Hi, our club dealers keep asking for something other than another buggy. I'd like a radio-controlled racing kart at about 1/5 scale, with a real two-stroke glow engine of our own make and a seated driver in race overalls and helmet. It's for hobbyists running on smooth tarmac. Plan on 3,000 a year.

It has to fit a carton 450 x 320 x 220 mm inside and weigh no more than 2.2 kg dry. The clubs cap this class at 2.1 cc. Gear it for 60 to 80 km/h at 28,000 rpm, with at least 50 ml of fuel on board. Each front wheel should turn at least 25 degrees both ways, and I want 5 mm of clear ground under it when it's standing on its wheels. It must stand still with the engine idling, and full brake must lock the driven wheels on dry tarmac. If the radio pack dies, the engine has to drop to idle by itself. People start it at the trackside with no starter box. Expect fuel spray, oil and knocks against kerbs.

It has to take the parts our customers already own: a two-channel 4.8 V radio, standard servos (41 x 20 x 36 mm case, holes on 49 x 10 mm), 1/4-32 glow plugs, 2 mm bore fuel tube and a 5.5 x 2.1 mm charging plug. We're a model-car works with our own moulding, turning, milling and assembly. The usual trade suppliers do casting, sheet and wire work, rubber, sewing, heat treatment, grinding, plating and electronics.

**Design reasoning**

**What the brief fixes**

- The carton allows 160 mm each side of the centre line. The seat takes the middle, so the engine must fit beside it.
- With 64 mm rear tyres, 60 to 80 km/h at 28,000 rpm means an overall reduction of 5.6 to 4.2.
- Two radio channels must cover steering, throttle and brake.
- To lock the rear wheels with half of 1.9 kg on them and a grip of 0.8, the axle needs 9.3 x 0.8 x 32 = 240 N mm.

**Layout**

| Choice | Taken | Alternative | Why it loses |
|---|---|---|---|
| Engine | Beside the seat, crank across the kart | Crank lengthwise | Needs a bevel pair to reach the axle |
| Reduction | Gear pair, then belt | One gear pair | Even at 80 km/h, a 13-tooth pinion, the smallest with 1 mm of metal round its 8 mm bearings, needs 55 teeth; at module 1 that leaves 32 - 28.5 = 3.5 mm of ground clearance |
| Brake position | Layshaft | Rear axle | Needs 240 N mm instead of 240 / 1.78 = 135 |
| Throttle and brake | One servo, two sprung rods | A servo each | Needs a third channel |
| Chassis | Flat tray plus moulded frame | Tray alone | Kingpins, steering servo, column and lock stops each need their own post |

The engine with starter and clutch reaches from 47.5 to 141 mm off the centre line. The tank sits ahead of it in the right pod; radio and battery fill the left pod. Wheelbase is 260 mm.

**Getting 28,000 rpm down to the road**

A 16-tooth pinion drives a 44-tooth spur, and 18- and 32-tooth pulleys drive the solid axle: 2.75 x 1.78 = 4.89. Road speed is 28,000 / 4.89 x π x 0.064 m = 1,150 m/min, or 69 km/h. The engine and axle holders sit in slots with 4 mm of travel, which set the gear mesh and belt tension.

Two clutch shoes rest 0.3 mm clear of a 28 mm drum, held in by a garter spring. I estimate they bite near 9,000 rpm. A land inside the pinion, between its two bearings, stops the drum sliding along the crank.

**The engine**

Bore 13.5 and stroke 13 give 1.86 cc. The piston has no rings. It is 13.49 mm in a chromed brass sleeve of 13.50 mm at the top, opening to 13.56 at the ports. At top dead centre the crown stops 0.4 mm under the head. At the bottom the skirt is 11 mm above the crank axis, so the backplate's nose is turned to 20 mm across, leaving 1 mm.

At an assumed 50 bar the piston pushes with 5 x 143 = 715 N. Over the rod's 4 x 3 mm shank that is 60 MPa, against a cold yield near 500 for 7075-T6. Fatigue in the big end's 1.1 mm walls, under the piston's pull at 28,000 rpm and with heat, has yet to be worked out.

A recoil starter drives the hollow crankpin through a dog. Its one-way bearing lets the engine overrun.

**One servo for go and stop**

The horn turns 30 degrees each way. Forward, it pulls the slide 5.3 mm, enough to clear the 6 mm throat from its 1 mm idle gap. On brake, the slide stays on its stop while the throttle spring gives 4 mm.

The brake spring, estimated at 3.1 N/mm, is squeezed from 13.4 to 8.5 mm: 15 N. On an effective 12.5 mm arm against the pad's 9 mm, that presses with 21 N. Two faces at 11 mm radius and friction of 0.35 give 2 x 0.35 x 21 x 11 = 162 N mm, over the 135 needed. At full brake the two rod springs load the servo with about 160 N mm, of its 314. A third spring pulls a dead servo off throttle.

**Steering and ground clearance**

A saver horn pushes two tie rods, and posts on the frame stop the knuckles. The horn swings 44 degrees each way, close to the 45 or so of a standard servo. That turns the inner wheel 34.4 degrees and the outer 25.4; a swing of 39 would leave the outer at 23.4. At full lock the inner tyre passes 2 mm from the pod.

The kingpins' threads are cut to 6 mm, which still reach 1 mm past their nuts; at 8 mm the tails would hang 5.3 mm from the ground. The screws under the tray sit in seats milled 0.5 mm deep. Their heads are the lowest points, 6.1 mm up as drawn; without the seats they would be at 5.6. Knuckle play and settling tyres take an estimated 0.9 mm.

**Materials and processes at 3,000 a year**

| Pieces | Material | Process and what it asks |
|---|---|---|
| Frame, knuckles, bearing and brake holders, stays, gear guard | PA6-GF30 | Injection moulded; draft, hollow bars |
| Seat, rims, bumper clips | PA6 | Injection moulded; even walls |
| Pods, front panel, tank and top | PP impact copolymer | Injection moulded; tank hot-plate welded |
| Spur gear, pulleys | Acetal | Injection moulded, bores reamed |
| Steering wheel | ABS | Injection moulded |
| Bumper; driver's body and helmet | HDPE; ABS | Blow moulded; round corners, one blow hole |
| Tyres, boots, gloves; fuel cap | Natural rubber; silicone | Compression moulded; must strip off the core |
| Brake pads, clutch shoes | Bakelite friction compound | Pressed |
| Number plate; visor | PP impact copolymer; ABS | Die cut; visor bent hot |
| Overalls | Cotton jersey | Sewn panels, seams down the middle |
| Tray; brake disc; brake lever | 5052; 304; S235 | Laser cut; tray's screw seats milled; lever bent |
| Bumper rail, column; control rods | 304; 301 | Wire, bent; rods cut straight |
| Springs | Spring steel | Coiled |
| Crankcase | A380 | Die cast, then bored and tapped |
| Head, backplate, rear hubs; engine blocks | 6061-T6 | Turned; blocks sawn |
| Silencer and cap | 5052 | Turned, TIG welded |
| Crankshaft; starter shaft; wrist pin | 42CrMo4; 16MnCr5; 100Cr6 | Turned, hardened, ground |
| Sleeve; piston | Brass C360; A356 | Turned, milled, ground; sleeve chromed |
| Connecting rod; its bush; wrist pads | 7075-T6; phosphor bronze; PTFE | Rod laser cut and reamed; others turned |
| Axle, layshaft, drum, pinion | C45 | Turned; pinion hobbed and brazed to drum |
| Flywheel, brake hub, stub axles | 11SMnPb30 | Turned or cut from bar |

**Bought parts**

Radio, servos, battery, switch, charging socket, carburettor, air filter, glow plug, recoil starter, primer, exhaust deflector, belt, bearings, ball joints, tie rods, rod fittings, the clutch's garter spring, axle spacers, fuel tube, pressure nipple, grommet, seals and fasteners.

**Order of assembly**

1. Screw the frame to the tray. Build axle and layshaft into their holders, loop the belt over both, tension it and tighten.
2. Fit the stays. Build the engine: the crank enters the heated case while the rod is held aside. Hooking the rod on takes 2.8 mm of side travel; with the sleeve out there is 3.0. The sleeve follows, then head, backplate, starter and clutch.
3. Mount the engine, fit the spur, set the mesh and add the guard.
4. Add the throttle servo, rods and springs, then steering and wheels.
5. Add radio, pods and tank, then driver and seat, front panel and bumper.

**Check against the brief**

- Scale: 1/4.9 by width, but 1/4 by wheelbase (full-size about 1,400 and 1,050 mm); the buyer must say if that will do.
- Making: the brief names no source for hobbing, brazing, TIG welding or pressed friction parts; one has to be agreed.
- Carton: met, 406 x 288 x 197 mm in 450 x 320 x 220.
- Mass: met by the parts estimate, 1.9 kg of 2.2.
- Capacity: met, 1.86 cc of 2.1.
- Speed: geared for 69 km/h; whether the engine pulls 28,000 rpm there is to be tested.
- Fuel: met, about 60 ml against 50.
- Steering: 25.4 degrees at the outer wheel and 34.4 at the inner as drawn, but the 25 asked for takes 43 degrees of horn swing. Customers' servos aren't shown to give that; they have to be measured, and the horn's studs set further out if they fall short.
- Ground clearance: not shown. The estimate leaves 6.1 - 0.9 = 5.2 mm against 5 once the knuckle play and tyres settle; measure it, and fit flatter screw heads if it is under.
- Starting by the cord, standing still at idle, locking the wheels, idling on a dead pack: to be tested. The brake margin is thin: it is gone if oil on the disc brings friction under 0.29, so a stiffer brake spring has to be worked out. So has the return spring's pull against a dead servo's drag.
- Servos, plug, tube, charging plug and radio: met, with 41.5 mm servo bays and holes on 49 x 10 mm, a 1/4-32 thread, spigots for 2 mm tube, a 5.5 x 2.1 mm socket and two channels at 4.8 V.
- Kerb knocks: the hollow bumper, riveted to the tray and clipped to a steel rail, is to be tested.
- Fuel spray and oil: to be tested, above all on the ABS steering wheel, helmet and visor, which glow fuel may craze; any that do need another plastic.

**Weak spots**

- Piston alloy: A356 grows about 21.5 ppm/K, brass 20.5. With the sleeve 100 K and the piston 150 K above cold, the piston gains 0.016 mm on the bore, more than the 0.01 gap. A high-silicon alloy is the first remedy to try. At about 18 ppm/K it would still gain 0.009 mm, so alloy and gap have to be settled together by trial on a running engine.
- The driver's upper arms are 19 mm across, so that the right one passes more than 7 mm from the hot cylinder head. Cotton wet with glow fuel is still a fire risk beside an engine, so how hot the sleeve gets is to be tested, and a heat shield designed before release.
- The bearing holders have no dowels; their shafts align them before the screws are tightened.
- The transfer passages leave a feather edge in the crankcase that must be deburred.
- Plain PP turns brittle in frost, so every PP piece in the table is of impact copolymer, which stays tough well below freezing. The bought primer is PP too, and its grade is still to be settled with the supplier.

The model doesn't have a new piston alloy yet: its piston is still of A356.

design.py (build123d, millimetres) builds the pieces and their assembly, and ends with product, the parts list, where each made piece names the folder of its shop programs. Its other words: bodies: what moves as one, the first standing still; joins: how the copies of a body hold; joints: a tree, each at 0 in the pose drawn; stops: copies that meet at the end of a range; loops: pins that close a linkage; couples: gears, screws, belts and cables; rolls: how it runs on the floor; springs: their two ends; cables: drawn only; order: each copy with the way it comes from, and how far; show: about six seconds of the product at work; along: threaded on before the wire is fixed; bends: pressed aside as the other moves; yearly: how many are made in a year; spec: the ratings, loads, sizes and flows of such a product. Part 1 of 3:

FILE: design.py
"""Radio-controlled 1/5 racing kart with a 1.9 cc glow engine. The front axle is at y = 0, the driver's left is +x."""
from functools import cache
from math import acos, asin, atan2, copysign, cos, degrees, dist, hypot, pi, radians, sin, sqrt, tan

from build123d import *


UP, DOWN, LEFT, RIGHT, AHEAD, BACK = (0, 0, 1), (0, 0, -1), (1, 0, 0), (-1, 0, 0), (0, -1, 0), (0, 1, 0)
SIDES, CUT = (1, -1), Mode.SUBTRACT
PILOT, SMALL_PILOT, PILOT_DEPTH, SMALL_DEPTH = 2.3, 1.7, 8.5, 9.5  # for 2.9 and 2.2 tapping screws
CLEAR, SMALL_CLEAR, SMALL_COUNTERBORE, RIVET_GRIP = 3.4, 2.4, 4.2, 4.5
TAP_DRILL, GLUE_GAP, TIGHT, LOCK_WASHER_T = {2: 1.6, 3: 2.5}, 0.1, 0.05, 0.4

# Wheels
WHEELBASE = 260
FRONT_D, FRONT_W, FRONT_X = 62, 30, 125
REAR_D, REAR_W, REAR_X = 64, 44, 107
FRONT_Z, REAR_Z = FRONT_D / 2, REAR_D / 2
RIM_D, RIM_WEB, BEAD = 36, 2.5, 4
TYRE_WALL, FRONT_HUB_L = 2.5, 16
MR84, B685, B686, B6800 = (4, 8, 3), (5, 11, 5), (6, 13, 5), (10, 19, 5)  # ball bearings: bore, outside, width

# Floor and frame
FLOOR_Z, FLOOR_T, FLOOR_X = 10, 2, 68
SCREW_SEAT = (6.5, 0.5)  # milled under the floor, to lift the screw heads off the ground
SCREW_Z = FLOOR_Z - FLOOR_T + SCREW_SEAT[1]
TUBE, TUBE_WALL, KINGPIN_X = 10, 2.5, 96
KINGPIN_D, KINGPIN_BOSS, NUT_POCKET, BOSS_H = 5, 14, 3.3, 15
FRAME_SIDE = [(0, -58), (40, -58), (KINGPIN_X, 0), (44, 66), (34, 130), (34, 285), (0, 285)]
FRAME_CROSS = [(KINGPIN_X, 0), (44, 66), (34, 215)]
FRAME_SCREWS = [(s * x, y) for x, y in ((25, -58), (55, 0), (34, 150), (34, 270)) for s in SIDES]
FLOOR_SIDE = [(45, -102), (45, -66), (FLOOR_X, -30), (FLOOR_X, 280), (40, 292)]
FLOOR_WING = [(-FLOOR_X, 232), (-132, 227), (-132, 245), (-146, 245), (-146, 219), (-131, 219), (-131, 197), (-146, 197), (-146, 164), (-111, 164), (-98, 148), (-FLOOR_X, 148)]
ADJUST = 4  # the axle slides in slots to tension the belt, the engine to set the mesh

# Servos: standard 41 x 20 x 36 case on 49 x 10 holes
SERVO_FLANGE, SERVO_FLANGE_T, SERVO_OFFSET = 25, 2.5, 10
HORN_Z, HORN_T = 40, 2.5
SERVO_LEAD, SERVO_POST = (5, 3, 3), (6.4, 5.6)  # the lead's sleeve on the end of the case passes between two posts
SERVO_ENDS = [SERVO_OFFSET + s * 49 / 2 for s in SIDES]
SERVO_HOLES = [(x, y) for y in SERVO_ENDS for x in (-5, 5)]

# Steering
KNUCKLE_H, KNUCKLE_BORE, KNUCKLE_REACH = 14, 5.1, 18
STEER_ARM, ARM_BOSS = (2, 28), 6
SAVER_STUD, BALL_D, BALL_DROP, SOCKET_L = (4, 20), 4.8, 4, 14
STEER_Y, LINK_Z = STEER_ARM[1] + SAVER_STUD[1], FRONT_Z - ARM_BOSS / 2
STEER_BASE = LINK_Z + HORN_T + HORN_Z
STEER_DECK = STEER_BASE - SERVO_FLANGE - SERVO_FLANGE_T
TIE_L = KINGPIN_X - STEER_ARM[0] - SAVER_STUD[0]
LOCK, SAVER_LOCK, STOP_R, STOP_D = 34.4, 44, 15, 8
STUB_SEAT, WHEEL_THREAD = (5 - TIGHT, 12.5), (4, 0.7)
STUB = [(4.4, -12), (5, -11.4), (5, 0), (6.6, 0), (6.6, 3), (4.98, 3), (4.98, 18.9), (4.6, 19.2), (4, 19.2), (4, 25.2), (3, 25.7)]

# Drive
MODULE, PINION_TEETH, SPUR_TEETH = 1, 16, 44
PINION_W, SPUR_W = 6, 5  # the spur runs 1 clear of the clutch drum
BELT_PITCH, BELT_W, BELT_X = 3, 6, -49
SMALL_TEETH, LARGE_TEETH, BELT_CENTRES = 18, 32, 52.1  # belt 180-3M-6
SMALL_D, LARGE_D = (n * BELT_PITCH / pi - 0.76 for n in (SMALL_TEETH, LARGE_TEETH))
SHAFT_D, BOSS_D, PIN_D = 6, 12, 2
PULLEY_W, PULLEY_PIN = 7, 11.5
LAY_Y, LAY_ENDS, SPUR_X, SPUR_PIN = WHEELBASE - BELT_CENTRES, (-139, -37), -138.5, 10.5
HOLDER_X, LAY_HOLDER_X, BRAKE_HOLDER_X, HOLDER_SCREW = 58, -60, -117, 10
SPACER_L, HUB_HEX, HUB_PIN = 10, 12, 6
HUB_X = HOLDER_X + B686[2] + 0.2 + SPACER_L
HUB_L = REAR_X - RIM_WEB / 2 - HUB_X
HUB_OUT = [(9.4, 0), (10, 0.3), (10, HUB_L - 6)]
AXLE_END = [(d, REAR_X + x) for d, x in ((SHAFT_D, -2.5), (5.2, -2.1), (4, -2.1), (4, 7.5), (3, 8))]
LAY_END, GUARD_X, GUARD_H, GUARD_WALL = [(SHAFT_D, -0.5), (SHAFT_D - 0.6, 0)], SPUR_X + SPUR_W, 11, 2
GUARD, GUARD_FEET, GUARD_SCREW = [(-27, -30), (45, -30), (45, 14), (12, 27), (-27, 27)], (-29.5, 34), 6.5  # ahead of and above the layshaft
AXLE_PINS = [-HUB_X - HUB_PIN, BELT_X - PULLEY_W / 2 + PULLEY_PIN, HUB_X + HUB_PIN]

# Engine; heights are taken from the crank's axis, lengths from the cylinder's axis toward the clutch
ENGINE_X, ENGINE_Z = -81, 35
ENGINE_Y = LAY_Y - sqrt((MODULE * (PINION_TEETH + SPUR_TEETH) / 2) ** 2 - (ENGINE_Z - REAR_Z) ** 2)
BORE, THROW, ROD_L, ROD_T = 13.5, 6.5, 25, 3
CRANKPIN_D, WRIST_D, WRIST_TO_CROWN, PISTON_L = 5, 4, 6, 13.5
RUNNING, CHROME, BORE_TAPER = 0.03, 0.01, 0.06
BIG_END, SMALL_END, SHANK_W, ROD_BUSH = 4.1, 3.4, 4, 6
WEB, CRANKPIN_END, DOG_D, DOG_HOLE = ROD_T / 2 + 0.2, 0.2 - ROD_T / 2, 2.5, (2.7, 3)  # the starter's dog enters the hollow crankpin
BOSS_SLOT, WRIST_L, WRIST_BORE, CROWN_T = (6.5, 10.5, 2.2), 11.4, 2.4, 2  # the rod slides 1.75 between the pin bosses
DOG_SEAT, CLUTCH_PIN_SEAT = DOG_D - 0.01, PIN_D - 0.01  # press fits for m6 dowels
STARTER_BUSH, KEY_PIN, KEY_AT, KEY_NOTCH = (SHAFT_D + RUNNING, 8, 10), (1, 4), (0, -9), 1.5
SCALLOP_D, SCALLOP_R, SCALLOP_ANGLE, OIL_HOLE = 10, 11.4, 52, 1
SLEEVE_D, SLEEVE_FOOT, DECK, FLANGE_T = 16, 14, 38, 1.5
PORT_Z, EXHAUST_H, TRANSFER_H = 24.5, 4, 2.5
PORT_CUTTER, PORT_REACH, PASSAGE_D = 20, 15, 10
PASSAGE_OFFSET, PASSAGE_H, PASSAGE_WAYS = 5, 16, (0, 180, 270)
TRANSFER_W, TRANSFER_AIM, TRANSFER_OFFSET, BOOST_AIM, PORT_DEPTH = 5, 30, 3, 45, 7  # Schnuerle porting
CASE_D, COVER_D, CASE_BACK, NOSE_D = 26, 32, 13, 18
NOSE_L, CHAMBER_D, BARREL_D, FIN_D = 37, 22, 24, 27.5
MOUTH_D, MOUTH_L, MOUTH_ANGLE = CHAMBER_D + 0.8, 1.1, 20  # lead-in for the backplate's O-ring to ISO 3601-2, its edges rounded by tumbling
RELIEF_D, RELIEF_AT, RELIEF_CONE = 20, -7, 1.6  # the backplate's nose is turned down to clear the piston's skirt
FIN_PITCH, FINS = 3, 7
MAIN_BEARING, NOSE_BEARING, CARB_AT = 7.5, 32, 23.5
MAIN_SEAT, NOSE_SEAT, PINION_SEAT = B6800[1] - 0.02, B686[1] - 0.015, MR84[1] - 0.01  # N7; the case is heated for its bearings
CARB_SEAT, CARB_D, THROAT_D = 12, 8, 6
CARB_DEPTH, CARB_SCREW, STACK_THREAD = 6, (-CARB_AT, -9, CARB_SEAT - 3.3), (10, 1)
CARB_GLAND = (9.6, 1.3)  # for O-ring 8 x 1
STACK_Z, STACK_L, LUG_X, LUG_Z = PORT_Z + EXHAUST_H / 2, 14.5, -5, -3
LUG_T, LUG_HOLE, BLOCK = 3.5, (5.5, 18), (20, 8, 22)
HEAD_D, HEAD_CORE, HEAD_BASE, HEAD_FINS = 33, 15, 3.5, 7
HEAD_GAP, HEAD_BOLTS_R, BACK_BOLTS_R, PLUG_SEAT = 1.6, 10.2, 13.5, 5
HEAD_H, PLUG_D, PLUG_PITCH = HEAD_BASE + HEAD_FINS * FIN_PITCH, 6.35, 25.4 / 32  # glow plug thread 1/4-32 UNEF
WINDOW_D, WINDOW_LEAD, CLUTCH_PIN_R, DRUM_D, DRUM_BORE = 7, 50, 9.2, 30, 28
SHOE_R, SHOE_T, GARTER_R, GARTER_D, GARTER_STEP = DRUM_BORE / 2 - 0.3, 5.6, 12.5, 1.6, 1.8
SHOE_SWING, TAPER_AT, FLYWHEEL_FACE, DRUM_MOUTH = 1.85, 37.2, 43.2, 43.7
DRUM_FLOOR, DRUM_BACK, SHOE_BORE, SHOE_HEEL, HEEL_RELIEF = 49.5, 51.5, 9.3, 30, 0.4
CLUTCH_BEARINGS, PINION_LAND = (DRUM_FLOOR, DRUM_BACK + PINION_W - MR84[2]), 7.2  # a land between the bearings holds the drum along the shaft
CORD_GUIDE, CORD_ANGLE = 70, 50
DEFLECTOR, DEFLECTOR_D = [(0, 0, 4), (0, 0, 13), (0, 16, 37)], 8.5  # leads the exhaust inboard and past the rear tyre

# Turned pieces as (diameter, position along the axis)
CRANK_OUT = [(20, WEB), (20, 7), (12.4, 7), (12.4, MAIN_BEARING), (10, MAIN_BEARING), (10, 30.7), (9.4, 31), (8, 31), (8, NOSE_BEARING), (6, NOSE_BEARING),
             (6, TAPER_AT), (5, TAPER_AT + 5), (5, 49), (4.4, 49.3), (4, 49.3), (4, 59.7), (3.4, 60)]
CRANK_IN, CLIP_AT, CRANK_THREAD = [(WINDOW_D, WEB), (WINDOW_D, 27), (0, 28.3)], 57.7, (5, 0.8, 49.3, 42.4)
SLEEVE_OUT = [(15.2, SLEEVE_FOOT), (SLEEVE_D - 0.04, SLEEVE_FOOT + 0.5), (SLEEVE_D - 0.04, DECK), (18, DECK), (18, DECK + FLANGE_T)]  # before 0.01 of chrome
SLEEVE_BORE = [(BORE + 2 * CHROME + more, z) for more, z in ((BORE_TAPER, SLEEVE_FOOT + 0.6), (BORE_TAPER, PORT_Z + EXHAUST_H), (0, DECK - 2), (0, DECK + FLANGE_T))]
SLEEVE_IN = [(BORE + 0.8, SLEEVE_FOOT), *SLEEVE_BORE]  # the bore narrows above the ports, so that the ringless piston seals at the top
SKIRT, PISTON_D = WRIST_TO_CROWN - PISTON_L, BORE - 0.01
PISTON_OUT = [(BORE - 0.6, SKIRT), (PISTON_D, SKIRT + 0.3), (PISTON_D, WRIST_TO_CROWN - 1.5), (PISTON_D - 0.05, WRIST_TO_CROWN)]
PISTON_IN = [(11.5, SKIRT), (11.5, -1.5 * WRIST_D)]  # the pin bosses reach as far under the pin as the crown stands over it
WRIST_OUT = [(WRIST_D - 0.4, -WRIST_L / 2), *((WRIST_D - RUNNING, s * (0.2 - WRIST_L / 2)) for s in SIDES), (WRIST_D - 0.4, WRIST_L / 2)]
WRIST_PAD = [(WRIST_BORE - 0.3, -2.5), (WRIST_BORE + TIGHT, -2), (WRIST_BORE + TIGHT, 0), (3.6, 0), (3.6, 0.7)]
ROD_BUSH_OUT = [(ROD_BUSH - 0.1, -ROD_T / 2), (ROD_BUSH + RUNNING, 0.3 - ROD_T / 2), (ROD_BUSH + RUNNING, ROD_T / 2)]
HEAD_OUT = [(BORE - 0.7, -1.6), (BORE - 0.1, -1.3), (BORE - 0.1, 0), (HEAD_D - 4, 0), (HEAD_D, 2), (HEAD_D, HEAD_H - 0.4), (HEAD_D - 0.8, HEAD_H)]
HEAD_IN = [(9, -1.6), (PLUG_D, 0), (PLUG_D, PLUG_SEAT), (12.5, PLUG_SEAT), (12.5, HEAD_H)]
BACKPLATE_OUT, SEAL_AT = [(COVER_D, -15.5), (COVER_D, -CASE_BACK), (CHAMBER_D - 0.08, -CASE_BACK), (CHAMBER_D - 0.08, RELIEF_AT - RELIEF_CONE),
                          (RELIEF_D, RELIEF_AT), (RELIEF_D, -5.6), (RELIEF_D - 0.6, -5.3)], -11
BACKPLATE_IN = [(STARTER_BUSH[1] - 0.02, z) for z in (-15.5, -5.3)]
STARTER_OUT = [(5.2, -30), (SHAFT_D, -29.6), (SHAFT_D, -5), (19.5, -5), (19.5, -WEB)]  # 6 h6 for the one-way bearing HF0612
FLYWHEEL_OUT = [(8, TAPER_AT), (8, 38), (27.4, 38), (28, 38.3), (28, FLYWHEEL_FACE)]
FLYWHEEL_IN = [(6, TAPER_AT), (5.1, TAPER_AT + 4.5), (5.1, FLYWHEEL_FACE)]
DRUM_OUT = [(DRUM_D, DRUM_MOUTH), (DRUM_D, DRUM_BACK - 0.5), (DRUM_D - 1, DRUM_BACK)]
DRUM_IN = [(DRUM_BORE, DRUM_MOUTH), (DRUM_BORE, DRUM_FLOOR), (12, DRUM_FLOOR), (12, DRUM_BACK)]
PINION_OUT = [(11.4, DRUM_FLOOR), (11.92, DRUM_FLOOR + 0.3), (11.92, DRUM_BACK), *((MODULE * (PINION_TEETH + 2), DRUM_BACK + z) for z in (0, PINION_W))]
SILENCER_OUT, SILENCER_IN = [(8.8, -6), (10, -5.4), (10, 0), (14, 0), (22, 5), (22, 36)], [(6.5, -6), (6.5, 3.4), (18.5, 7), (18.5, 32), (19, 32), (19, 36)]
END_CAP_OUT, END_CAP_IN, NIPPLE_R = [(18.4, -3), (18.9, -2.4), (18.9, 0), (22, 0), (22, 2), (6, 2), (6, 11)], [(4, -3), (4, 11)], 7.2
STUB_RELIEF, SILENCER_RELIEF = (3, STUB[-3][1], 1.3), (8.6, -1.6, 1.6)
CLIP_GROOVE, SEAL_GROOVE = (3.2, CLIP_AT, 0.7), (CHAMBER_D - 2.4, SEAL_AT - 1, 2)  # for E-clip DIN 6799 3.2 and O-ring 19 x 1.5

# Throttle and brake
THROTTLE_SERVO, HORN_ARMS = (-121, 124, 9), [(10, 10), (10, 155), (11, 70)]  # holes for throttle, brake and return spring: radius, angle at neutral
FULL_THROTTLE, FULL_BRAKE, SLIDE_Z, SLIDE_EYE = -30, 30, 17, 21
LINKAGE_Z, WIRE_D, WIRE_RISE = THROTTLE_SERVO[2] + HORN_Z + HORN_T / 2, 1.5, 4
SWIVEL_D, SWIVEL_HOLE, COLLAR_D, COLLAR_L = 5, 2.1, 5, 3.5
THROTTLE_SPRING, BRAKE_SPRING = (0.3, 3, 10, 21, 16), (0.56, 4, 8, 13.4, 13)  # wire, outside, coils, free and fitted length
RETURN_COIL, RETURN_POST, RETURN_Z, HOOK_HOLE = (0.5, 4, 26, 19.5), (-136, 154), LINKAGE_Z - 1, 1.6
PAD, PAD_R, PAD_SEAT = (8, 6, 1), 11, 3
DISC_D, DISC_T, DISC_HEX, DISC_X = 30, 1.2, 10, BRAKE_HOLDER_X + PAD_SEAT + PAD[2]  # the disc floats, and lies against the fixed pad
LEVER_Y, LEVER_ARM, LEVER_T, LEVER_FREE = 9, 13, 1.5, 3
BRAKE_HUB_X, BRAKE_HUB_L, BRAKE_HUB_PIN = -114.5, 12, 8
LEVER_TAB = DISC_X + DISC_T + PAD[2] - BRAKE_HOLDER_X
LAY_PINS = [SPUR_X + SPUR_PIN, BRAKE_HUB_X + BRAKE_HUB_PIN, BELT_X - PULLEY_W / 2 + PULLEY_PIN]

# Pods and tank
PAN_T, POD_WALL, POD_DRAFT = 2.5, 2, 2
POD_FRONT, POD_TAIL, POD_TOP, POD_SLOPE = 50, 131, 54, {1: 3.8, -1: 6}
POD_Z = FLOOR_Z + PAN_T
POD_PLAN = {1: [(95, POD_FRONT), (132, POD_FRONT), (142, 100), (POD_TAIL, 180), (POD_TAIL, 222), (86, 222)], -1: [(-97, POD_FRONT), (-97, 162), (-143, 162), (-143, POD_FRONT)]}
POD_SCREWS = {1: [(90.5, 100), (86.5, 175)], -1: [(-94.5, 62), (-94.5, 122)]}
STAY_Y, STAY_X, RIGHT_POD_END = {1: (82, 195), -1: (82, 140)}, (53, 62), 146
STAY_SCREWS = [(s * x, y) for s in SIDES for y in STAY_Y[s] for x in STAY_X]
SWITCH_AT, SWITCH_HOLE, SWITCH_RIM = (201, 30), (19.2, 12.8), (22, 16, 5.5)  # on the outer wall, inside a rim that takes knocks
SOCKET_UP, SOCKET_HOLE = 19, 8.2  # for a 5.5 x 2.1 charging socket above the switch
LEAD_HOLE = (180, 51)
GROMMET_D = 9  # passes a servo plug
PACK_AT, PACK, RECEIVER_AT, RECEIVER = (110.5, 161), (30, 52, 29), (114, 110), (24, 33, 13)
TANK_AT, TANK, TANK_WALL = (-120, 80), (34, 50, 45.5), 1.5
TANK_BOSSES = [(9, 15), (-9, -15)]
LID_T, FILLER_Y, FILLER_D, FILLER_H = 3, -6, 16, 4.5
PRIMER_Y, VENT = 16, (11, 18)

# Bumper: rows of x, front, back, depth under and height over the widest line
BUMPER_Z, CLIP_X = 27, 26
BUMPER_WALL, BUMPER_RIVETS = 2.5, [(x, -93.5) for x in (-36, -12, 12, 36)]
BUMPER = [(0, -114, -75, 18.5, 13.5), (36, -113, -75, 18.5, 13.5), (54, -111, -74, 18.5, 14), (72, -107, -66, 18, 18.5), (88, -100, -55, 16, 27.5),
          (103, -91, -52, 13, 27.5), (113, -82, -52, 10, 26.5), (119, -73, -55, 6.5, 21)]
RAIL_D, RAIL_Y, RAIL_Z = 3, -71.5, 40
RAIL_CORNER, RAIL_FOOT, RAIL_R = 56, (82, -14.5), 10

# Front panel and steering wheel
PANEL_RAKE, PANEL_FOOT, PANEL_WALL = 35, (-22, 14), 2.4
PANEL_H, PANEL_SCREWS = 16, (9, 18)
PANEL_BOX = [(-27, 65), (27, 65), (27, 119), (0, 126), (-27, 119)]
BROW = (23, 113, 1.6)  # the creased prow above the plate: half its width, its lower edge and its height
PLATE, PLATE_AT, PLATE_SCREWS = (46, 44, 1), 89, [(-16.5, 107.5), (16.5, 107.5)]
WHEEL_AT, WHEEL_TILT, WHEEL_R = (0, 92, 91), 20, 43
WHEEL_RIM, WHEEL_T, WHEEL_FLAT = 7, 4.4, 17
COLUMN_D, COLUMN_Y, COLUMN_FOOT = 4, 71, 45
COLUMN_R, WHEEL_HUB = 8, 10

# Driver: rows of place along the piece, the suit's two edges and half its thickness. The cloth is drawn without creases and seam allowances
CLOTH, SKIN, HIP, SPLAY, GRIP_ANGLE = 0.5, 1.5, (21, 150, 42), 6, 15
NECK_Y, NECK_D, HELMET_Z = 178, 18, 141
SEAT_Z, SEAT_WALL, SEAT_SCREWS = 21, 2, [(-18, 150), (18, 150), (0, 180)]
TORSO = [(SEAT_Z + SEAT_WALL, 140, 186, 32), (38, 134, 192, 36), (58, 138, 198, 36), (80, 151, 204, 34), (101, 158, 208, 43), (118, 161, 208, 50),
         (132, 163, 203, 39), (HELMET_Z, 165, 193, 18)]
LEG = [(0, -17, 18, 16.5), (26, -13, 24, 18.5), (54, -6, 30, 19), (82, 0, 38, 20), (102, -2, 34, 19.5), (122, -11, 27, 21), (142, -17, 17, 19.5), (156, -19, 8, 15)]
ARM = [(11, -10, 9, 9), (21, -27, 8, 14), (34, -43, 1, 18), (48, -46, -8, 14), (64, -42, -12, 10.5), (82, -37, -9, 9.5), (98, -37, -8, 11.5), (108, -36, -11, 9), (113, -30, -17, 5)]
BOOT = [(0, -16, 4, 9), (6, -18, 5, 9.5), (11, -21, 9, 9.5), (16, -23, 11.5, 9.5), (20, -21, 10, 7.5)]

GLOVE = [(-11, -1, 10, 4), (-8, -6, 14, 8), (-2, -9, 14, 10.5), (5, -9, 9, 9.5), (ARM[0][0], -8, 8, 8)]
ANKLE_Y, ANKLE_PEG, WRIST_PEG = -6, (12, 8), (9, 5)
HELMET_R, HELMET_H, HELMET_STRETCH, VISOR_Z = 21.5, 56, 8, 13
VISOR_H, VISOR_T, VISOR_EAR = 22.5, 1, 6


def polar(r, angle, centre=(0, 0)):
    return centre[0] + r * cos(radians(angle)), centre[1] + r * sin(radians(angle))


def ring_of(r, count=4, start=45):
    return [polar(r, start + k * 360 / count) for k in range(count)]


def facing(at, way):
    return Plane(at, z_dir=way).location


ENGINE = Pos(ENGINE_X, ENGINE_Y, ENGINE_Z)
CRANK = ENGINE * Rot(0, -90, 0)
PANEL = Plane((0, *PANEL_FOOT), LEFT, (0, -cos(radians(PANEL_RAKE)), sin(radians(PANEL_RAKE))))

WHEEL = Plane(WHEEL_AT, RIGHT, (0, cos(radians(WHEEL_TILT)), sin(radians(WHEEL_TILT))))
SWITCH = Plane((POD_TAIL - (SWITCH_AT[1] - POD_Z) * tan(radians(POD_DRAFT)), *SWITCH_AT), BACK, (1, 0, tan(radians(POD_DRAFT))))
GEAR_GUARD = Plane((GUARD_X, LAY_Y, REAR_Z), AHEAD, RIGHT)
POD_SLANT = (POD_PLAN[1][-1][0] - POD_PLAN[1][0][0]) / (POD_PLAN[1][-1][1] - POD_FRONT)
GROMMET = Plane((POD_PLAN[1][0][0] + POD_SLANT * (LEAD_HOLE[0] - POD_FRONT) + (LEAD_HOLE[1] - POD_Z) * tan(radians(POD_DRAFT)), *LEAD_HOLE), z_dir=(-1, POD_SLANT, tan(radians(POD_DRAFT))))
LEGS = [Plane((s * HIP[0], *HIP[1:]), (*polar(1, s * SPLAY - 90), 0), (*polar(1, s * SPLAY + 180), 0)) for s in SIDES]
GRIPS = [WHEEL.from_local_coords(polar(1, a)) - WHEEL.origin for a in (180 - GRIP_ANGLE, GRIP_ANGLE)]
ARMS = [Plane(WHEEL.origin + g * WHEEL_R, WHEEL.z_dir, g * s) for g, s in zip(GRIPS, SIDES)]
GLOVES = [Plane(WHEEL.origin + g * WHEEL_R, WHEEL.z_dir, g.cross(WHEEL.z_dir)) for g in GRIPS]
SHOULDER_FLATS = {s: Plane((98, 0, -s * 4.5), z_dir=(0.3, 0, -s)) for s in SIDES}
THROTTLE_PIN, BRAKE_PIN, RETURN_PIN = (polar(*arm, THROTTLE_SERVO) for arm in HORN_ARMS)
SLIDE_PIN, LEVER_PIVOT = (ENGINE_X - CARB_AT, ENGINE_Y - SLIDE_EYE), (BRAKE_HOLDER_X, LAY_Y + LEVER_Y)
LEVER_PIN = polar(LEVER_ARM, LEVER_FREE, LEVER_PIVOT)
LINKS = [Plane((*a, LINKAGE_Z), (b[0] - a[0], b[1] - a[1], 0), UP) for a, b in ((THROTTLE_PIN, SLIDE_PIN), (BRAKE_PIN, LEVER_PIN))]
LINK_L = [dist(THROTTLE_PIN, SLIDE_PIN), dist(BRAKE_PIN, LEVER_PIN)]
SPRING_SEATS = [(s * SWIVEL_D / 2, s * (SWIVEL_D / 2 + spring[-1])) for s, spring in zip(SIDES, (THROTTLE_SPRING, BRAKE_SPRING))]  # along each rod from its slider
COLLARS = [(-near - s * COLLAR_L / 2, far + s * COLLAR_L / 2) for s, (near, far) in zip(SIDES, SPRING_SEATS)]  # one beside the slider, one behind the spring
ROD_ENDS = [(min(places) - COLLAR_L / 2 - 0.5, length + 3.7) for places, length in zip(COLLARS, LINK_L)]
RETURN = Plane((*RETURN_POST, RETURN_Z), UP, (RETURN_PIN[0] - RETURN_POST[0], RETURN_PIN[1] - RETURN_POST[1], 0))
RETURN_SPRING = (*RETURN_COIL, dist(RETURN_POST, RETURN_PIN))
RAIL = [(s * x, y, z) for s in SIDES for x, y, z in [(*RAIL_FOOT, FLOOR_Z + 3), (*RAIL_FOOT, RAIL_Z), (RAIL_CORNER, RAIL_Y, RAIL_Z)][::s]]
COLUMN = [(0, COLUMN_Y, COLUMN_FOOT), (0, COLUMN_Y, WHEEL_AT[2] - (WHEEL_AT[1] - COLUMN_Y) * tan(radians(WHEEL_TILT))), WHEEL_AT]
HOLDERS = [(HOLDER_X, WHEELBASE, 1), (-HOLDER_X, WHEELBASE, -1), (LAY_HOLDER_X, LAY_Y, 1), (BRAKE_HOLDER_X, LAY_Y, -1)]
HOLDER_SCREWS = [(x, y + s * HOLDER_SCREW) for x, y, _ in HOLDERS for s in SIDES]
GUARD_SCREWS = [(GUARD_X - GUARD_SCREW, LAY_Y - u) for u in GUARD_FEET]
LUG_HOLES = [(LUG_X + a * LUG_HOLE[0], b * LUG_HOLE[1]) for a in SIDES for b in SIDES]
BLOCK_SCREWS = [(ENGINE_X + x, ENGINE_Y + y) for x, y in LUG_HOLES]
TANK_SCREWS = [(TANK_AT[0] + x, TANK_AT[1] + y) for x, y in TANK_BOSSES]


# Features
def peg(at, d, length, way=UP, draft=1.5, mode=Mode.ADD):
    """A round boss that narrows from its foot by the draft."""
    plane = Plane(at, z_dir=way)
    add(Solid.make_cone(d / 2, d / 2 - length * tan(radians(draft)), length, plane) if draft else Solid.make_cylinder(d / 2, length, plane), mode=mode)


def bore(at, d, depth, way=UP, draft=0):
    peg(at, d, depth, way, draft, CUT)


def drilled(at, d, depth, way):
    """A blind hole that ends in the drill's point."""
    with Locations(facing(at, way)):
        turned([(d, 0), (d, depth), (0.01, depth + 0.3 * d)], mode=CUT)


def tapped(at, way, d, depth):
    drilled(at, TAP_DRILL[d], depth + 1.5, way)
    bore(at, d, depth, way)


def prism(plan, plane, height, draft, mode):
    body = Solid.extrude_taper(plan.face(), (0, 0, abs(height)), draft) if draft else Solid.extrude(plan.face(), (0, 0, abs(height)))
    add(body.moved(plane.location * Rot(180 * (height < 0), 0, 0)), mode=mode)


def pad(at, width, length, height, r, draft=1.5, mode=Mode.ADD):
    """A block with round corners on a point or plane; a negative height hangs it under."""
    with BuildSketch() as plan:
        RectangleRounded(width, length, r)
    prism(plan, at if isinstance(at, Plane) else Plane(at, LEFT, UP), height, draft, mode)


def hexagon(z, across, height, draft=0, mode=Mode.ADD):
    with BuildSketch() as plan:
        RegularPolygon(across / 2, 6, major_radius=False)
    prism(plan, Plane.XY.offset(z), height, draft, mode)


def turned(outside, inside=(), mode=Mode.ADD):
    """Revolves two rising lists of (diameter, z) about z."""
    top = [] if inside and inside[-1][1] == outside[-1][1] else [(0, outside[-1][1]), *([(0, inside[-1][1])] if inside and inside[-1][0] else [])]
    points = [*outside, *top, *(inside[::-1] or [(0, outside[0][1])])]
    add(Solid.revolve(Face(Wire.make_polygon([(d / 2, 0, z) for d, z in points])), 360, Axis.Z), mode=mode)


def groove(d, z, width):
    turned([(40, z), (40, z + width)], [(d, z), (d, z + width)], CUT)


def cross_holes(*places):
    for z in places:
        bore((-BOSS_D, 0, z), PIN_D, 2 * BOSS_D, LEFT)


def evened(rows, count):
    """Rows at even steps on curves that pass through the given ones and never overshoot them."""
    steps = [hypot(b[0] - a[0], max(abs(v - u) for u, v in zip(a[1:], b[1:]))) for a, b in zip(rows, rows[1:])]
    rates = [[(v - u) / h for u, v in zip(a, b)] for a, b, h in zip(rows, rows[1:], steps)]
    slopes = [rates[0], *([2 * p * q / (p + q) if p * q > 0 else 0 for p, q in zip(a, b)] for a, b in zip(rates, rates[1:])), rates[-1]]
    for i in range(count):
        s, k = i * sum(steps) / (count - 1), 0
        while k < len(steps) - 1 and s > steps[k]:
            s, k = s - steps[k], k + 1
        t, h = s / steps[k], steps[k]
        yield [(1 - t) ** 2 * ((1 + 2 * t) * a + t * h * p) + t * t * ((3 - 2 * t) * b + (t - 1) * h * q) for a, b, p, q in zip(rows[k], rows[k + 1], slopes[k], slopes[k + 1])]


def flowing(rows, wall=0, fullness=2.2, droop=0):
    """A smooth body along x through oval sections, whose top may droop toward -y; with a wall, the room inside it."""
    spokes = [(sin(t), -cos(t), (abs(sin(t)) ** fullness + abs(cos(t)) ** fullness) ** (-1 / fullness)) for t in (k * pi / 12 for k in range(24))]
    rings = [[(x, (y0 + y1 + (y1 - y0) * u * r) / 2, v * r * (half[-1] * (1 - droop * (1 - u * r) / 2) if v > 0 else half[0])) for u, v, r in spokes] for x, y0, y1, *half in rows]
    body = Solid.make_loft([Wire([Edge.make_spline(ring, periodic=True, parameters=list(range(25)))]) for ring in rings])
    return body.offset_3d(None, -wall, kind=Kind.INTERSECTION) if wall else body


def bent(points, d, radius):
    with BuildPart() as wire:
        with BuildLine() as path:
            FilletPolyline(points, radius=radius)
        with BuildSketch(Plane(points[0], z_dir=Vector(points[1]) - Vector(points[0]))):
            Circle(d / 2)
        sweep(path=path.wire())
    return wire.part


def tubing(bars, width, height):
    """Moulded bars, round on top, that look like tubes."""
    with BuildPart() as tubes:
        with BuildSketch():
            for a, b in bars:
                SlotCenterPoint(((a[0] + b[0]) / 2, (a[1] + b[1]) / 2), b, width)
        extrude(amount=height)
        draft(tubes.faces().filter_by(lambda f: abs(f.normal_at().Z) < 0.1), Plane.XY, 1.5)
        fillet(tubes.edges().group_by(Axis.Z)[-1], 0.38 * width)
    return tubes.part


def screw_bosses(places):
    """In the hollow underside of the bars."""
    with Locations(*places):
        peg((0, 0, 8.2), 7, 8.2, DOWN)
        bore((0, 0, 0), PILOT, PILOT_DEPTH)


def gear_outline(teeth, backlash):
    """Involute teeth of 20 degrees, the first one along x."""
    pitch = MODULE * teeth / 2
    base, root, tip = pitch * cos(radians(20)), pitch - 1.25 * MODULE, pitch + MODULE
    involute = lambda r: tan(acos(min(base / r, 1))) - acos(min(base / r, 1))
    flank = lambda r, k, s: polar(r, k * 360 / teeth + s * degrees((pi * MODULE / 2 - backlash) / (2 * pitch) + involute(pitch) - involute(r)))
    with BuildSketch() as outline:
        with BuildLine():
            for k in range(teeth):
                for s in SIDES:
                    ThreePointArc(*(flank(r, k, s) for r in (root, pitch, tip)))
                Line(flank(tip, k, -1), flank(tip, k, 1))
                Line(flank(root, k, 1), flank(root, k + 1, -1))
        make_face()
    return outline.sketch


# Chassis
def floor_outline():
    with BuildSketch() as plan:
        far = [(-x, y) for x, y in FLOOR_SIDE[::-1]]
        Polygon(*FLOOR_SIDE, *far[:2], *FLOOR_WING, *far[2:], align=None)
        fillet(plan.vertices(), 5)
        with Locations(*FRAME_SCREWS, *HOLDER_SCREWS[4:], *STAY_SCREWS, *GUARD_SCREWS, *SEAT_SCREWS, *BUMPER_RIVETS):
            Circle(CLEAR / 2, mode=CUT)
        with Locations(*HOLDER_SCREWS[:4], *BLOCK_SCREWS):
            SlotCenterToCenter(ADJUST, CLEAR, 90, mode=CUT)
    return plan.face()


def make_floor():
    with BuildPart() as floor:
        extrude(floor_outline(), FLOOR_T, dir=UP)
        with BuildSketch():
            with Locations(*FRAME_SCREWS, *HOLDER_SCREWS[4:], *STAY_SCREWS, *GUARD_SCREWS, *SEAT_SCREWS):
                Circle(SCREW_SEAT[0] / 2)
            with Locations(*HOLDER_SCREWS[:4], *BLOCK_SCREWS):
                SlotCenterToCenter(ADJUST, SCREW_SEAT[0], 90)
        extrude(amount=SCREW_SEAT[1], mode=CUT)
    return floor.part


def pedestals(wall=0):
    """Two hollow towers that carry the steering servo."""
    height = STEER_DECK - FLOOR_Z - 1.5 * wall
    slope = Plane(PANEL.origin - Vector(0, 0, FLOOR_Z), z_dir=PANEL.z_dir)
    with BuildPart() as rib:
        pad((0, -4.5, height + 1), 6, 60, -height - 2, 1, 1)
        split(bisect_by=slope.offset(-PILOT_DEPTH - 1))
    with BuildPart() as towers:
        pad((0, -4.5, 0), 19 - 2 * wall, 43.5 - 2 * wall, height, 3.5 - 0.7 * wall)
        pad((0, 68, 0), 19 - 2 * wall, 18.5 - 2 * wall, height, 3.5 - 0.7 * wall)
        split(bisect_by=slope.offset(-0.8 * wall), keep=Keep.BOTTOM)
        if wall:  # a rib for the panel's screws and bosses for the servo's
            add(rib.part, mode=CUT)
            for x, y in SERVO_HOLES:
                bore((x, STEER_Y - y, height + 1), 5, 5.5, DOWN, 1.5)
    return towers.part


def frame_moulding():
    bars = [((s * a[0], a[1]), (s * b[0], b[1])) for s in SIDES for a, b in zip(FRAME_SIDE[1:], FRAME_SIDE[2:-1])]
    bars += [((-x, y), (x, y)) for x, y in (FRAME_SIDE[1], FRAME_SIDE[-2], *FRAME_CROSS)]
    stop = 90 + degrees(atan2(*STEER_ARM) + asin((3 + STOP_D / 2 - 0.35) / STOP_R)) + LOCK
    stops, stop_h = [(s * x, y) for x, y in [polar(STOP_R, stop, (KINGPIN_X, 0))] for s in SIDES], FRONT_Z + 2 - FLOOR_Z
    with BuildPart() as frame:
        add(tubing(bars, TUBE, TUBE))
        add(pedestals())
        with Locations(*stops):  # steering stops
            peg((0, 0, 0), STOP_D, stop_h, draft=1)
            bore((0, 0, 0), 3.4, stop_h - 2.5, draft=0.7)
        add(tubing(bars, TUBE - 2 * TUBE_WALL, TUBE - TUBE_WALL), mode=CUT)
        add(pedestals(3), mode=CUT)
        screw_bosses(FRAME_SCREWS)
        for s in SIDES:
            with Locations((s * KINGPIN_X, 0)):
                peg((0, 0, 0), 13, KINGPIN_BOSS)
                hexagon(0, 7.3, NUT_POCKET, 1, CUT)
                bore((0, 0, KINGPIN_BOSS), KINGPIN_D - 0.4, KINGPIN_BOSS, DOWN, 0.7)
            with Locations((s * RAIL_FOOT[0], RAIL_FOOT[1], 8)):
                peg((0, 0, 0), 7.5, BOSS_H - 8)
                peg((0, 0, 0), 7.5, 8, DOWN)
                bore((0, 0, BOSS_H - 8), RAIL_D - 0.5, BOSS_H - 3.5, DOWN, 0.7)
        deck = STEER_DECK - FLOOR_Z
        peg((0, COLUMN_Y, deck), 8.5, BOSS_H)
        bore((0, COLUMN_Y, deck + BOSS_H), COLUMN_D - 0.4, BOSS_H + 2, DOWN, 0.7)
    return frame.part


FRAME_HOLES = [*(((s * RAIL_FOOT[0], RAIL_FOOT[1], BOSS_H), RAIL_D + GLUE_GAP, BOSS_H + FLOOR_Z - RAIL[0][2], DOWN) for s in SIDES),
               ((0, COLUMN_Y, STEER_DECK + BOSS_H - FLOOR_Z), COLUMN_D + GLUE_GAP, STEER_DECK + BOSS_H - COLUMN_FOOT, DOWN),
               *(((x, STEER_Y - y, STEER_DECK - FLOOR_Z), SMALL_PILOT, SMALL_DEPTH - 2, DOWN) for x, y in SERVO_HOLES),
               *(((s * KINGPIN_X, 0, KINGPIN_BOSS), KINGPIN_D, KINGPIN_BOSS - 1, DOWN) for s in SIDES),
               *((PANEL.from_local_coords((0, u, 0)) - Vector(0, 0, FLOOR_Z), PILOT, 8, -PANEL.z_dir) for u in PANEL_SCREWS)]


def make_frame():
    with BuildPart() as frame:
        add(frame_moulding())
        for hole in FRAME_HOLES:
            drilled(*hole)
    return frame.part


def bumper_body(wall=0):
    with BuildPart() as body:
        add(flowing(list(evened([(-x, *row) for x, *row in BUMPER[:0:-1]] + BUMPER, 23)), wall, 4, 0.7))
        split(bisect_by=Plane.XY.offset(FLOOR_Z - BUMPER_Z + wall))
    return body.part


BUMPER_HOLES = [((x, y, FLOOR_Z - BUMPER_Z - 1), CLEAR, UP) for x, y in BUMPER_RIVETS] + [((s * CLIP_X, BUMPER[0][2] + 1, 0), CLEAR, AHEAD) for s in SIDES]
BUMPER_NECK = (BUMPER[-1][0] - BUMPER_WALL, -64, 0)  # blow hole


def make_bumper():
    with BuildPart() as bumper:
        add(bumper_body())
        add(bumper_body(BUMPER_WALL), mode=CUT)
        bore(BUMPER_NECK, 3, BUMPER_WALL, LEFT)
        bore(BUMPER_NECK, 5.8, 1.5, LEFT, 45)
        for at, d, way in BUMPER_HOLES:
            bore(at, d, 6, way)
    return bumper.part


def make_bumper_rail():
    return bent(RAIL, RAIL_D, RAIL_R)


def make_bumper_clip():
    """Hooks over the rail; z runs along the rail."""
    reach, drop = RAIL_Y - BUMPER[0][2], RAIL_Z - BUMPER_Z
    with BuildPart() as clip:
        with BuildSketch():
            Circle(RAIL_D / 2 + 1)
            with Locations((-reach, 0)):
                Rectangle(reach - RAIL_D / 2, drop + 5, align=(Align.MIN, Align.MAX))
            Circle(RAIL_D / 2, mode=CUT)
            Rectangle(RAIL_D, RAIL_D, align=(Align.CENTER, Align.MAX), mode=CUT)
        extrude(amount=3.5, both=True)
        bore((0, -drop, 0), CLEAR, reach, RIGHT)
    return clip.part


# Steering and wheels
def make_knuckle():
    """The same piece, turned over, serves the other side."""
    eye = (-STEER_ARM[0], STEER_ARM[1])
    with BuildPart() as knuckle:
        with BuildSketch():
            SlotCenterPoint((eye[0] / 2, eye[1] / 2), eye, 6)
        extrude(amount=2, both=True)
        for way in (UP, DOWN):
            peg((0, 0, 0), 11, KNUCKLE_H / 2, way)
            peg((*eye, 0), 7, ARM_BOSS / 2, way)
        peg((0, 0, 0), 10, KNUCKLE_REACH, LEFT, 0)
        bore((0, 0, -KNUCKLE_H / 2), KNUCKLE_BORE, KNUCKLE_H)
        bore((*eye, -ARM_BOSS / 2), 3, ARM_BOSS)  # tapped M3
        bore((KNUCKLE_REACH, 0, 0), *STUB_SEAT, RIGHT)
    return knuckle.part


def make_stub_axle():
    with BuildPart() as stub:
        turned(STUB)
        groove(*STUB_RELIEF)
    return stub.part


def tyre(d, width):
    bead = RIM_D / 2 - 0.1
    with BuildPart() as slick:
        with BuildSketch(Plane.XZ) as section:
            with Locations(((d / 2 + bead) / 2, 0)):
                Rectangle(d / 2 - bead, width)
                fillet(section.vertices().group_by(Axis.X)[-1], 5)
                RectangleRounded(d / 2 - bead - 2 * TYRE_WALL, width - 2 * TYRE_WALL, 2.5, mode=CUT)
            with Locations((bead, 0)):
                Rectangle(12, width - 2 * BEAD, mode=CUT)
        revolve(axis=Axis.Z)
    return slick.part


def make_front_tyre():
    return tyre(FRONT_D, FRONT_W)


def make_rear_tyre():
    return tyre(REAR_D, REAR_W)


def rim_barrel(width):
    """Bead seats at both ends, a land that parts the beads, and the web."""
    end, land = width / 2, width / 2 - BEAD
    outside = [(RIM_D + 1.4, land), (RIM_D, land), (RIM_D - 0.2, end)]
    inside = [(4.3, RIM_WEB / 2), (RIM_D - 3.8, RIM_WEB / 2), (RIM_D - 3, end)]
    turned([*((d, -z) for d, z in outside[::-1]), (RIM_D + 2, 0), *outside], [*((d, -z) for d, z in inside[::-1]), *inside])


def make_front_rim():
    with BuildPart() as rim:
        rim_barrel(FRONT_W)
        for s in SIDES:
            peg((0, 0, 0), 16, FRONT_HUB_L / 2, (0, 0, s))
            bore((0, 0, 0), 9, FRONT_HUB_L / 2, (0, 0, s))
            bore((0, 0, s * FRONT_HUB_L / 2), B685[1] - TIGHT, B685[2], (0, 0, -s))
    return rim.part


def make_rear_rim():
    with BuildPart() as rim:
        rim_barrel(REAR_W)
        peg((0, 0, -RIM_WEB / 2), 18, 5, DOWN)
        hexagon(-RIM_WEB / 2 - 5, HUB_HEX + 0.25, 5, 1, CUT)  # 12 mm wheel hexagon
    return rim.part


def make_rear_hub():
    with BuildPart() as hub:
        turned(HUB_OUT)
        hexagon(HUB_OUT[-1][1], HUB_HEX, HUB_L - HUB_OUT[-1][1])
        Hole(SHAFT_D / 2)
        cross_holes(HUB_PIN)
    return hub.part

# Drive
def make_rear_axle():
    with BuildPart() as axle:
        turned([(d, -z) for d, z in AXLE_END[::-1]] + AXLE_END)
        cross_holes(*AXLE_PINS)
    return axle.part


def make_layshaft():
    with BuildPart() as shaft:
        turned([(d, LAY_ENDS[0] - z) for d, z in LAY_END[::-1]] + [(d, LAY_ENDS[1] + z) for d, z in LAY_END])
        cross_holes(*LAY_PINS)
    return shaft.part

def make_bearing_holder(brake=False):
    """z runs along the shaft and y upward; the bearing goes in from +z."""
    foot, top = FLOOR_Z - REAR_Z, LINKAGE_Z - LEVER_T / 2 - REAR_Z
    with BuildPart() as holder:
        with BuildSketch():
            Polygon((-12, foot), (12, foot), (8, 0), (-8, 0), align=None)
            if brake:
                Polygon((-LEVER_Y, 0), (5, 0), (5, top - 2), (-LEVER_Y, top - 2), align=None)
        extrude(amount=1.5, both=True)
        peg((0, 0, 0), 18.5, B686[2])
        peg((0, 0, 0), 18.5, 2, DOWN)
        pad(Plane((0, foot, 0), LEFT, BACK), 30, 9, 2.5, 4, 0)
        for s in SIDES:
            peg((s * HOLDER_SCREW, foot, 0), 7, 11, BACK, 0)
            bore((s * HOLDER_SCREW, foot, 0), PILOT, PILOT_DEPTH, BACK)
        if brake:
            pad((0, PAD_R + 0.5, -1), PAD[0] + 1, PAD[1] + 1, 1 - PAD_SEAT, 1)
            peg((-LEVER_Y, top - 9, 0), 6.6, 9, BACK, 0)
            peg((-LEVER_Y, top, 0), 4.6, LEVER_T + 0.2, BACK, 0)
            bore((-LEVER_Y, top + LEVER_T + 0.2, 0), SMALL_PILOT, SMALL_DEPTH, AHEAD)
        bore((0, 0, 0), B686[1] - TIGHT, B686[2])
        bore((0, 0, 0), 11, 2, DOWN)
    return holder.part


def make_brake_holder():
    return make_bearing_holder(brake=True)


def make_spur_gear():
    hub = BRAKE_HOLDER_X - B686[2] - 0.2 - SPUR_X
    with BuildPart() as gear:
        extrude(gear_outline(SPUR_TEETH, 0.15), SPUR_W, dir=UP)
        bore((0, 0, SPUR_W), 36.5, SPUR_W - 2.5, DOWN, 2)
        peg((0, 0, 0), BOSS_D + 0.4, hub - 1, draft=1)
        peg((0, 0, hub - 1), 8, 1)
        Hole(SHAFT_D / 2)
        cross_holes(SPUR_PIN)
    return gear.part


def guard_body(wall=0):
    with BuildPart() as body:
        with BuildSketch() as plan:
            Polygon(*GUARD, align=None)
            fillet(plan.vertices().sort_by(Axis.Y)[2:].sort_by(Axis.X)[1:], 10)
            fillet(plan.vertices().group_by(Axis.X)[0].sort_by(Axis.Y)[-1], 26)
            offset(amount=-wall)
        extrude(amount=GUARD_H - wall, taper=1.5)
        fillet(body.edges().group_by(Axis.Z)[-1], 2.5 - wall)
    return body.part


def make_gear_guard():
    """A hood over pinion and spur that stands on the floor; z points outward and y upward."""
    foot = FLOOR_Z - REAR_Z
    with BuildPart() as guard:
        add(guard_body())
        add(guard_body(GUARD_WALL), mode=CUT)
        for u, z, height in zip(GUARD_FEET, (0, GUARD_H - 1), (GUARD_H - 1, -7)):  # a boss outside the rear wall and one under the pinion
            pad((u, foot + 3, z), 7, 15, height, 1)
            bore((u, foot, GUARD_SCREW), PILOT, PILOT_DEPTH, BACK)
        split(bisect_by=Plane((0, foot, 0), z_dir=BACK))
    return guard.part


def pulley(teeth, d, flange):
    """HTD 3M grooves. The two pulleys carry their flanges on opposite sides."""
    with BuildPart() as wheel:
        with BuildSketch():
            Circle(d / 2)
            with PolarLocations(d / 2, teeth):
                SlotOverall(2.5, 1.9, mode=CUT)
        extrude(amount=PULLEY_W)
        peg((0, 0, flange), d + 3.5, 1.2, draft=0)
        if flange < 0:
            peg((0, 0, flange), 8, BELT_X - PULLEY_W / 2 + flange - LAY_HOLDER_X - B686[2] - 0.2, DOWN)
        else:
            turned([(d - 7, 0), (d - 7.4, PULLEY_W - 1.3)], [(BOSS_D, 0), (BOSS_D + 0.4, PULLEY_W - 1.3)], CUT)
        peg((0, 0, PULLEY_W), BOSS_D + 0.2, 8, draft=1)
        Hole(SHAFT_D / 2)
        cross_holes(PULLEY_PIN)
    return wheel.part


def make_small_pulley():
    return pulley(SMALL_TEETH, SMALL_D, -1.2)


def make_large_pulley():
    return pulley(LARGE_TEETH, LARGE_D, PULLEY_W)


def make_brake_hub():
    with BuildPart() as hub:
        hexagon(0, DISC_HEX, BRAKE_HUB_L)
        Hole(SHAFT_D / 2)
        bore((0, -DISC_HEX, BRAKE_HUB_PIN), PIN_D, 2 * DISC_HEX, BACK)
    return hub.part


def make_brake_disc():
    with BuildPart() as disc:
        peg((0, 0, 0), DISC_D, DISC_T, draft=0)
        hexagon(0, DISC_HEX + 0.15, DISC_T, mode=CUT)
    return disc.part


def make_brake_pad():
    with BuildPart() as lining:
        pad((0, 0, 0), *PAD, 1, 0)
    return lining.part


def lever_outline(tab):
    """The lever's plate, with its tab laid flat as far as x = tab."""
    with BuildSketch() as plan:
        SlotCenterPoint((LEVER_ARM / 2, 0), (LEVER_ARM, 0), 6)
        Circle(4.5)
        Polygon((-4, 0), (-4, -LEVER_Y - 4), (tab, -LEVER_Y - 4), (tab, 4 - LEVER_Y), (3, 4 - LEVER_Y), (3, 0), align=None)
        Circle(2.4, mode=CUT)
        with Locations((LEVER_ARM, 0)):
            Circle(SWIVEL_HOLE / 2, mode=CUT)
    return plan.face()


LEVER_DROP = LINKAGE_Z - LEVER_T / 2 - REAR_Z - PAD_R + PAD[1] / 2


def make_brake_lever():
    start = LEVER_TAB - LEVER_T
    with BuildPart() as lever:
        extrude(lever_outline(start), LEVER_T, dir=UP)
        with BuildSketch(Plane.XZ.offset(LEVER_Y)):
            with Locations((start, -LEVER_T)):
                Circle(2 * LEVER_T)
                Circle(LEVER_T, mode=CUT)
                Rectangle(9, 9, align=Align.MIN, mode=Mode.INTERSECT)
            with Locations((LEVER_TAB, -LEVER_DROP)):
                Rectangle(LEVER_T, LEVER_DROP - LEVER_T, align=Align.MIN)
        extrude(amount=4, both=True)
    return lever.part


def make_throttle_rod():
    """Each rod is clamped in a swivel at its far end, and slides through the horn's slider against a spring."""
    return round_part(*((WIRE_D, x) for x in ROD_ENDS[0]))


def make_brake_rod():
    return round_part(*((WIRE_D, x) for x in ROD_ENDS[1]))


def coil(wire, outside, coils, free, fitted):
    return sleeve_of(outside - 2 * wire, outside, fitted)


def make_throttle_spring():
    """Holds the slide on its idle stop while the horn turns on to brake."""
    return coil(*THROTTLE_SPRING)


def make_brake_spring():
    """Sets the pull on the brake lever, which rises with the horn's travel."""
    return coil(*BRAKE_SPRING)


def make_return_spring():
    """Turns a dead servo back to idle."""
    return coil(*RETURN_SPRING)


# Engine
CASE_TAPS = [((x, y, DECK), DOWN, 2, 5.5) for x, y in ring_of(HEAD_BOLTS_R)] + [((CASE_BACK, y, z), RIGHT, 2, 5.5) for y, z in ring_of(BACK_BOLTS_R)]
KEY_HOLE = ((*KEY_AT, DECK), KEY_PIN[0], KEY_PIN[1] - 1.2, DOWN)
BLOCK_TAPS = [((x * LUG_HOLE[0], 0, s * BLOCK[2] / 2), (0, 0, -s), 3, 8) for x in SIDES for s in SIDES]


def crankcase_casting(stock=0):
    """The outside as die cast; stock lies on the faces that are machined."""
    with BuildPart() as case:
        with Locations(Rot(0, -90, 0)):
            turned([(CASE_D - 1, -6), (CASE_D, 0), (CASE_D - 1, 13), (NOSE_D - 2, 16), (NOSE_D - 2, 29), (NOSE_D, 30.5), (NOSE_D, NOSE_L + stock)])
            turned([(COVER_D, -CASE_BACK - stock), (COVER_D, -5.5), (CASE_D - 1, -5)])
        fins = [(d, DECK - k * FIN_PITCH + z) for k in range(FINS - 1, 0, -1) for d, z in ((BARREL_D, -1.6), (FIN_D, -1.3), (FIN_D, -0.3), (BARREL_D, 0))]
        turned([(19, 2), (BARREL_D - 1, 9), (BARREL_D - 1, 17), *fins, (BARREL_D, DECK - 1.6), (FIN_D, DECK - 1.3), (FIN_D, DECK + stock)])
        peg((-CARB_AT, 0, 0), 12.5, CARB_SEAT + stock, draft=0)
        peg((-CARB_AT, 0, CARB_SCREW[2]), 6.4, -CARB_SCREW[1], AHEAD, 2)
        with BuildSketch(Plane.XZ):  # gusset
            Polygon((-5, 5), (-5, 20), (-11, 20), (-18, 5), align=None)
        extrude(amount=1.2, both=True)
        peg((0, 0, STACK_Z), 15, STACK_L, BACK, 2)
        for y in (-22, 0, 22):  # mounting lugs
            with BuildSketch(Plane((LUG_X, y, LUG_Z), LEFT, AHEAD)):
                Rectangle(19.5 - abs(y) / 15, LUG_T + (LUG_HOLE[1] - 1.5 - abs(y)) / 45, align=(Align.CENTER, Align.MIN))
        loft(ruled=True)
    return case.part


def make_crankcase():
    with BuildPart() as case:
        add(crankcase_casting())
        bore((CASE_BACK, 0, 0), CHAMBER_D, CASE_BACK + MAIN_BEARING, RIGHT)
        bore((CASE_BACK, 0, 0), MOUTH_D, MOUTH_L, RIGHT, MOUTH_ANGLE)
        bore((-MAIN_BEARING, 0, 0), MAIN_SEAT, B6800[2], RIGHT)
        bore((-MAIN_BEARING, 0, 0), 15, B6800[2] + 0.5, RIGHT)
        bore((0, 0, 0), B6800[0] + 0.03, NOSE_L, RIGHT)
        bore((-NOSE_BEARING, 0, 0), NOSE_SEAT, B686[2], RIGHT)
        bore((0, 0, DECK), SLEEVE_D, DECK - 5, DOWN)
        for angle in PASSAGE_WAYS:
            bore((*polar(PASSAGE_OFFSET, angle), PORT_Z + TRANSFER_H), PASSAGE_D, PASSAGE_H, DOWN)  # transfer passages
        drilled(*KEY_HOLE)
        bore((-CARB_AT, 0, CARB_SEAT), *CARB_GLAND, DOWN)
        bore((-CARB_AT, 0, CARB_SEAT), CARB_D, CARB_DEPTH, DOWN)
        bore((-CARB_AT, 0, CARB_SEAT), THROAT_D, CARB_SEAT, DOWN)
        bore(CARB_SCREW, 3, -CARB_SCREW[1], BACK)
        bore((0, 0, STACK_Z), STACK_THREAD[0], STACK_L, BACK)
        for tap in CASE_TAPS:
            tapped(*tap)
        for x, y in LUG_HOLES:
            bore((x, y, LUG_Z), CLEAR, LUG_T)
    return case.part


def make_engine_block():
    with BuildPart() as block:
        Box(*BLOCK)
        for tap in BLOCK_TAPS:
            tapped(*tap)
    return block.part
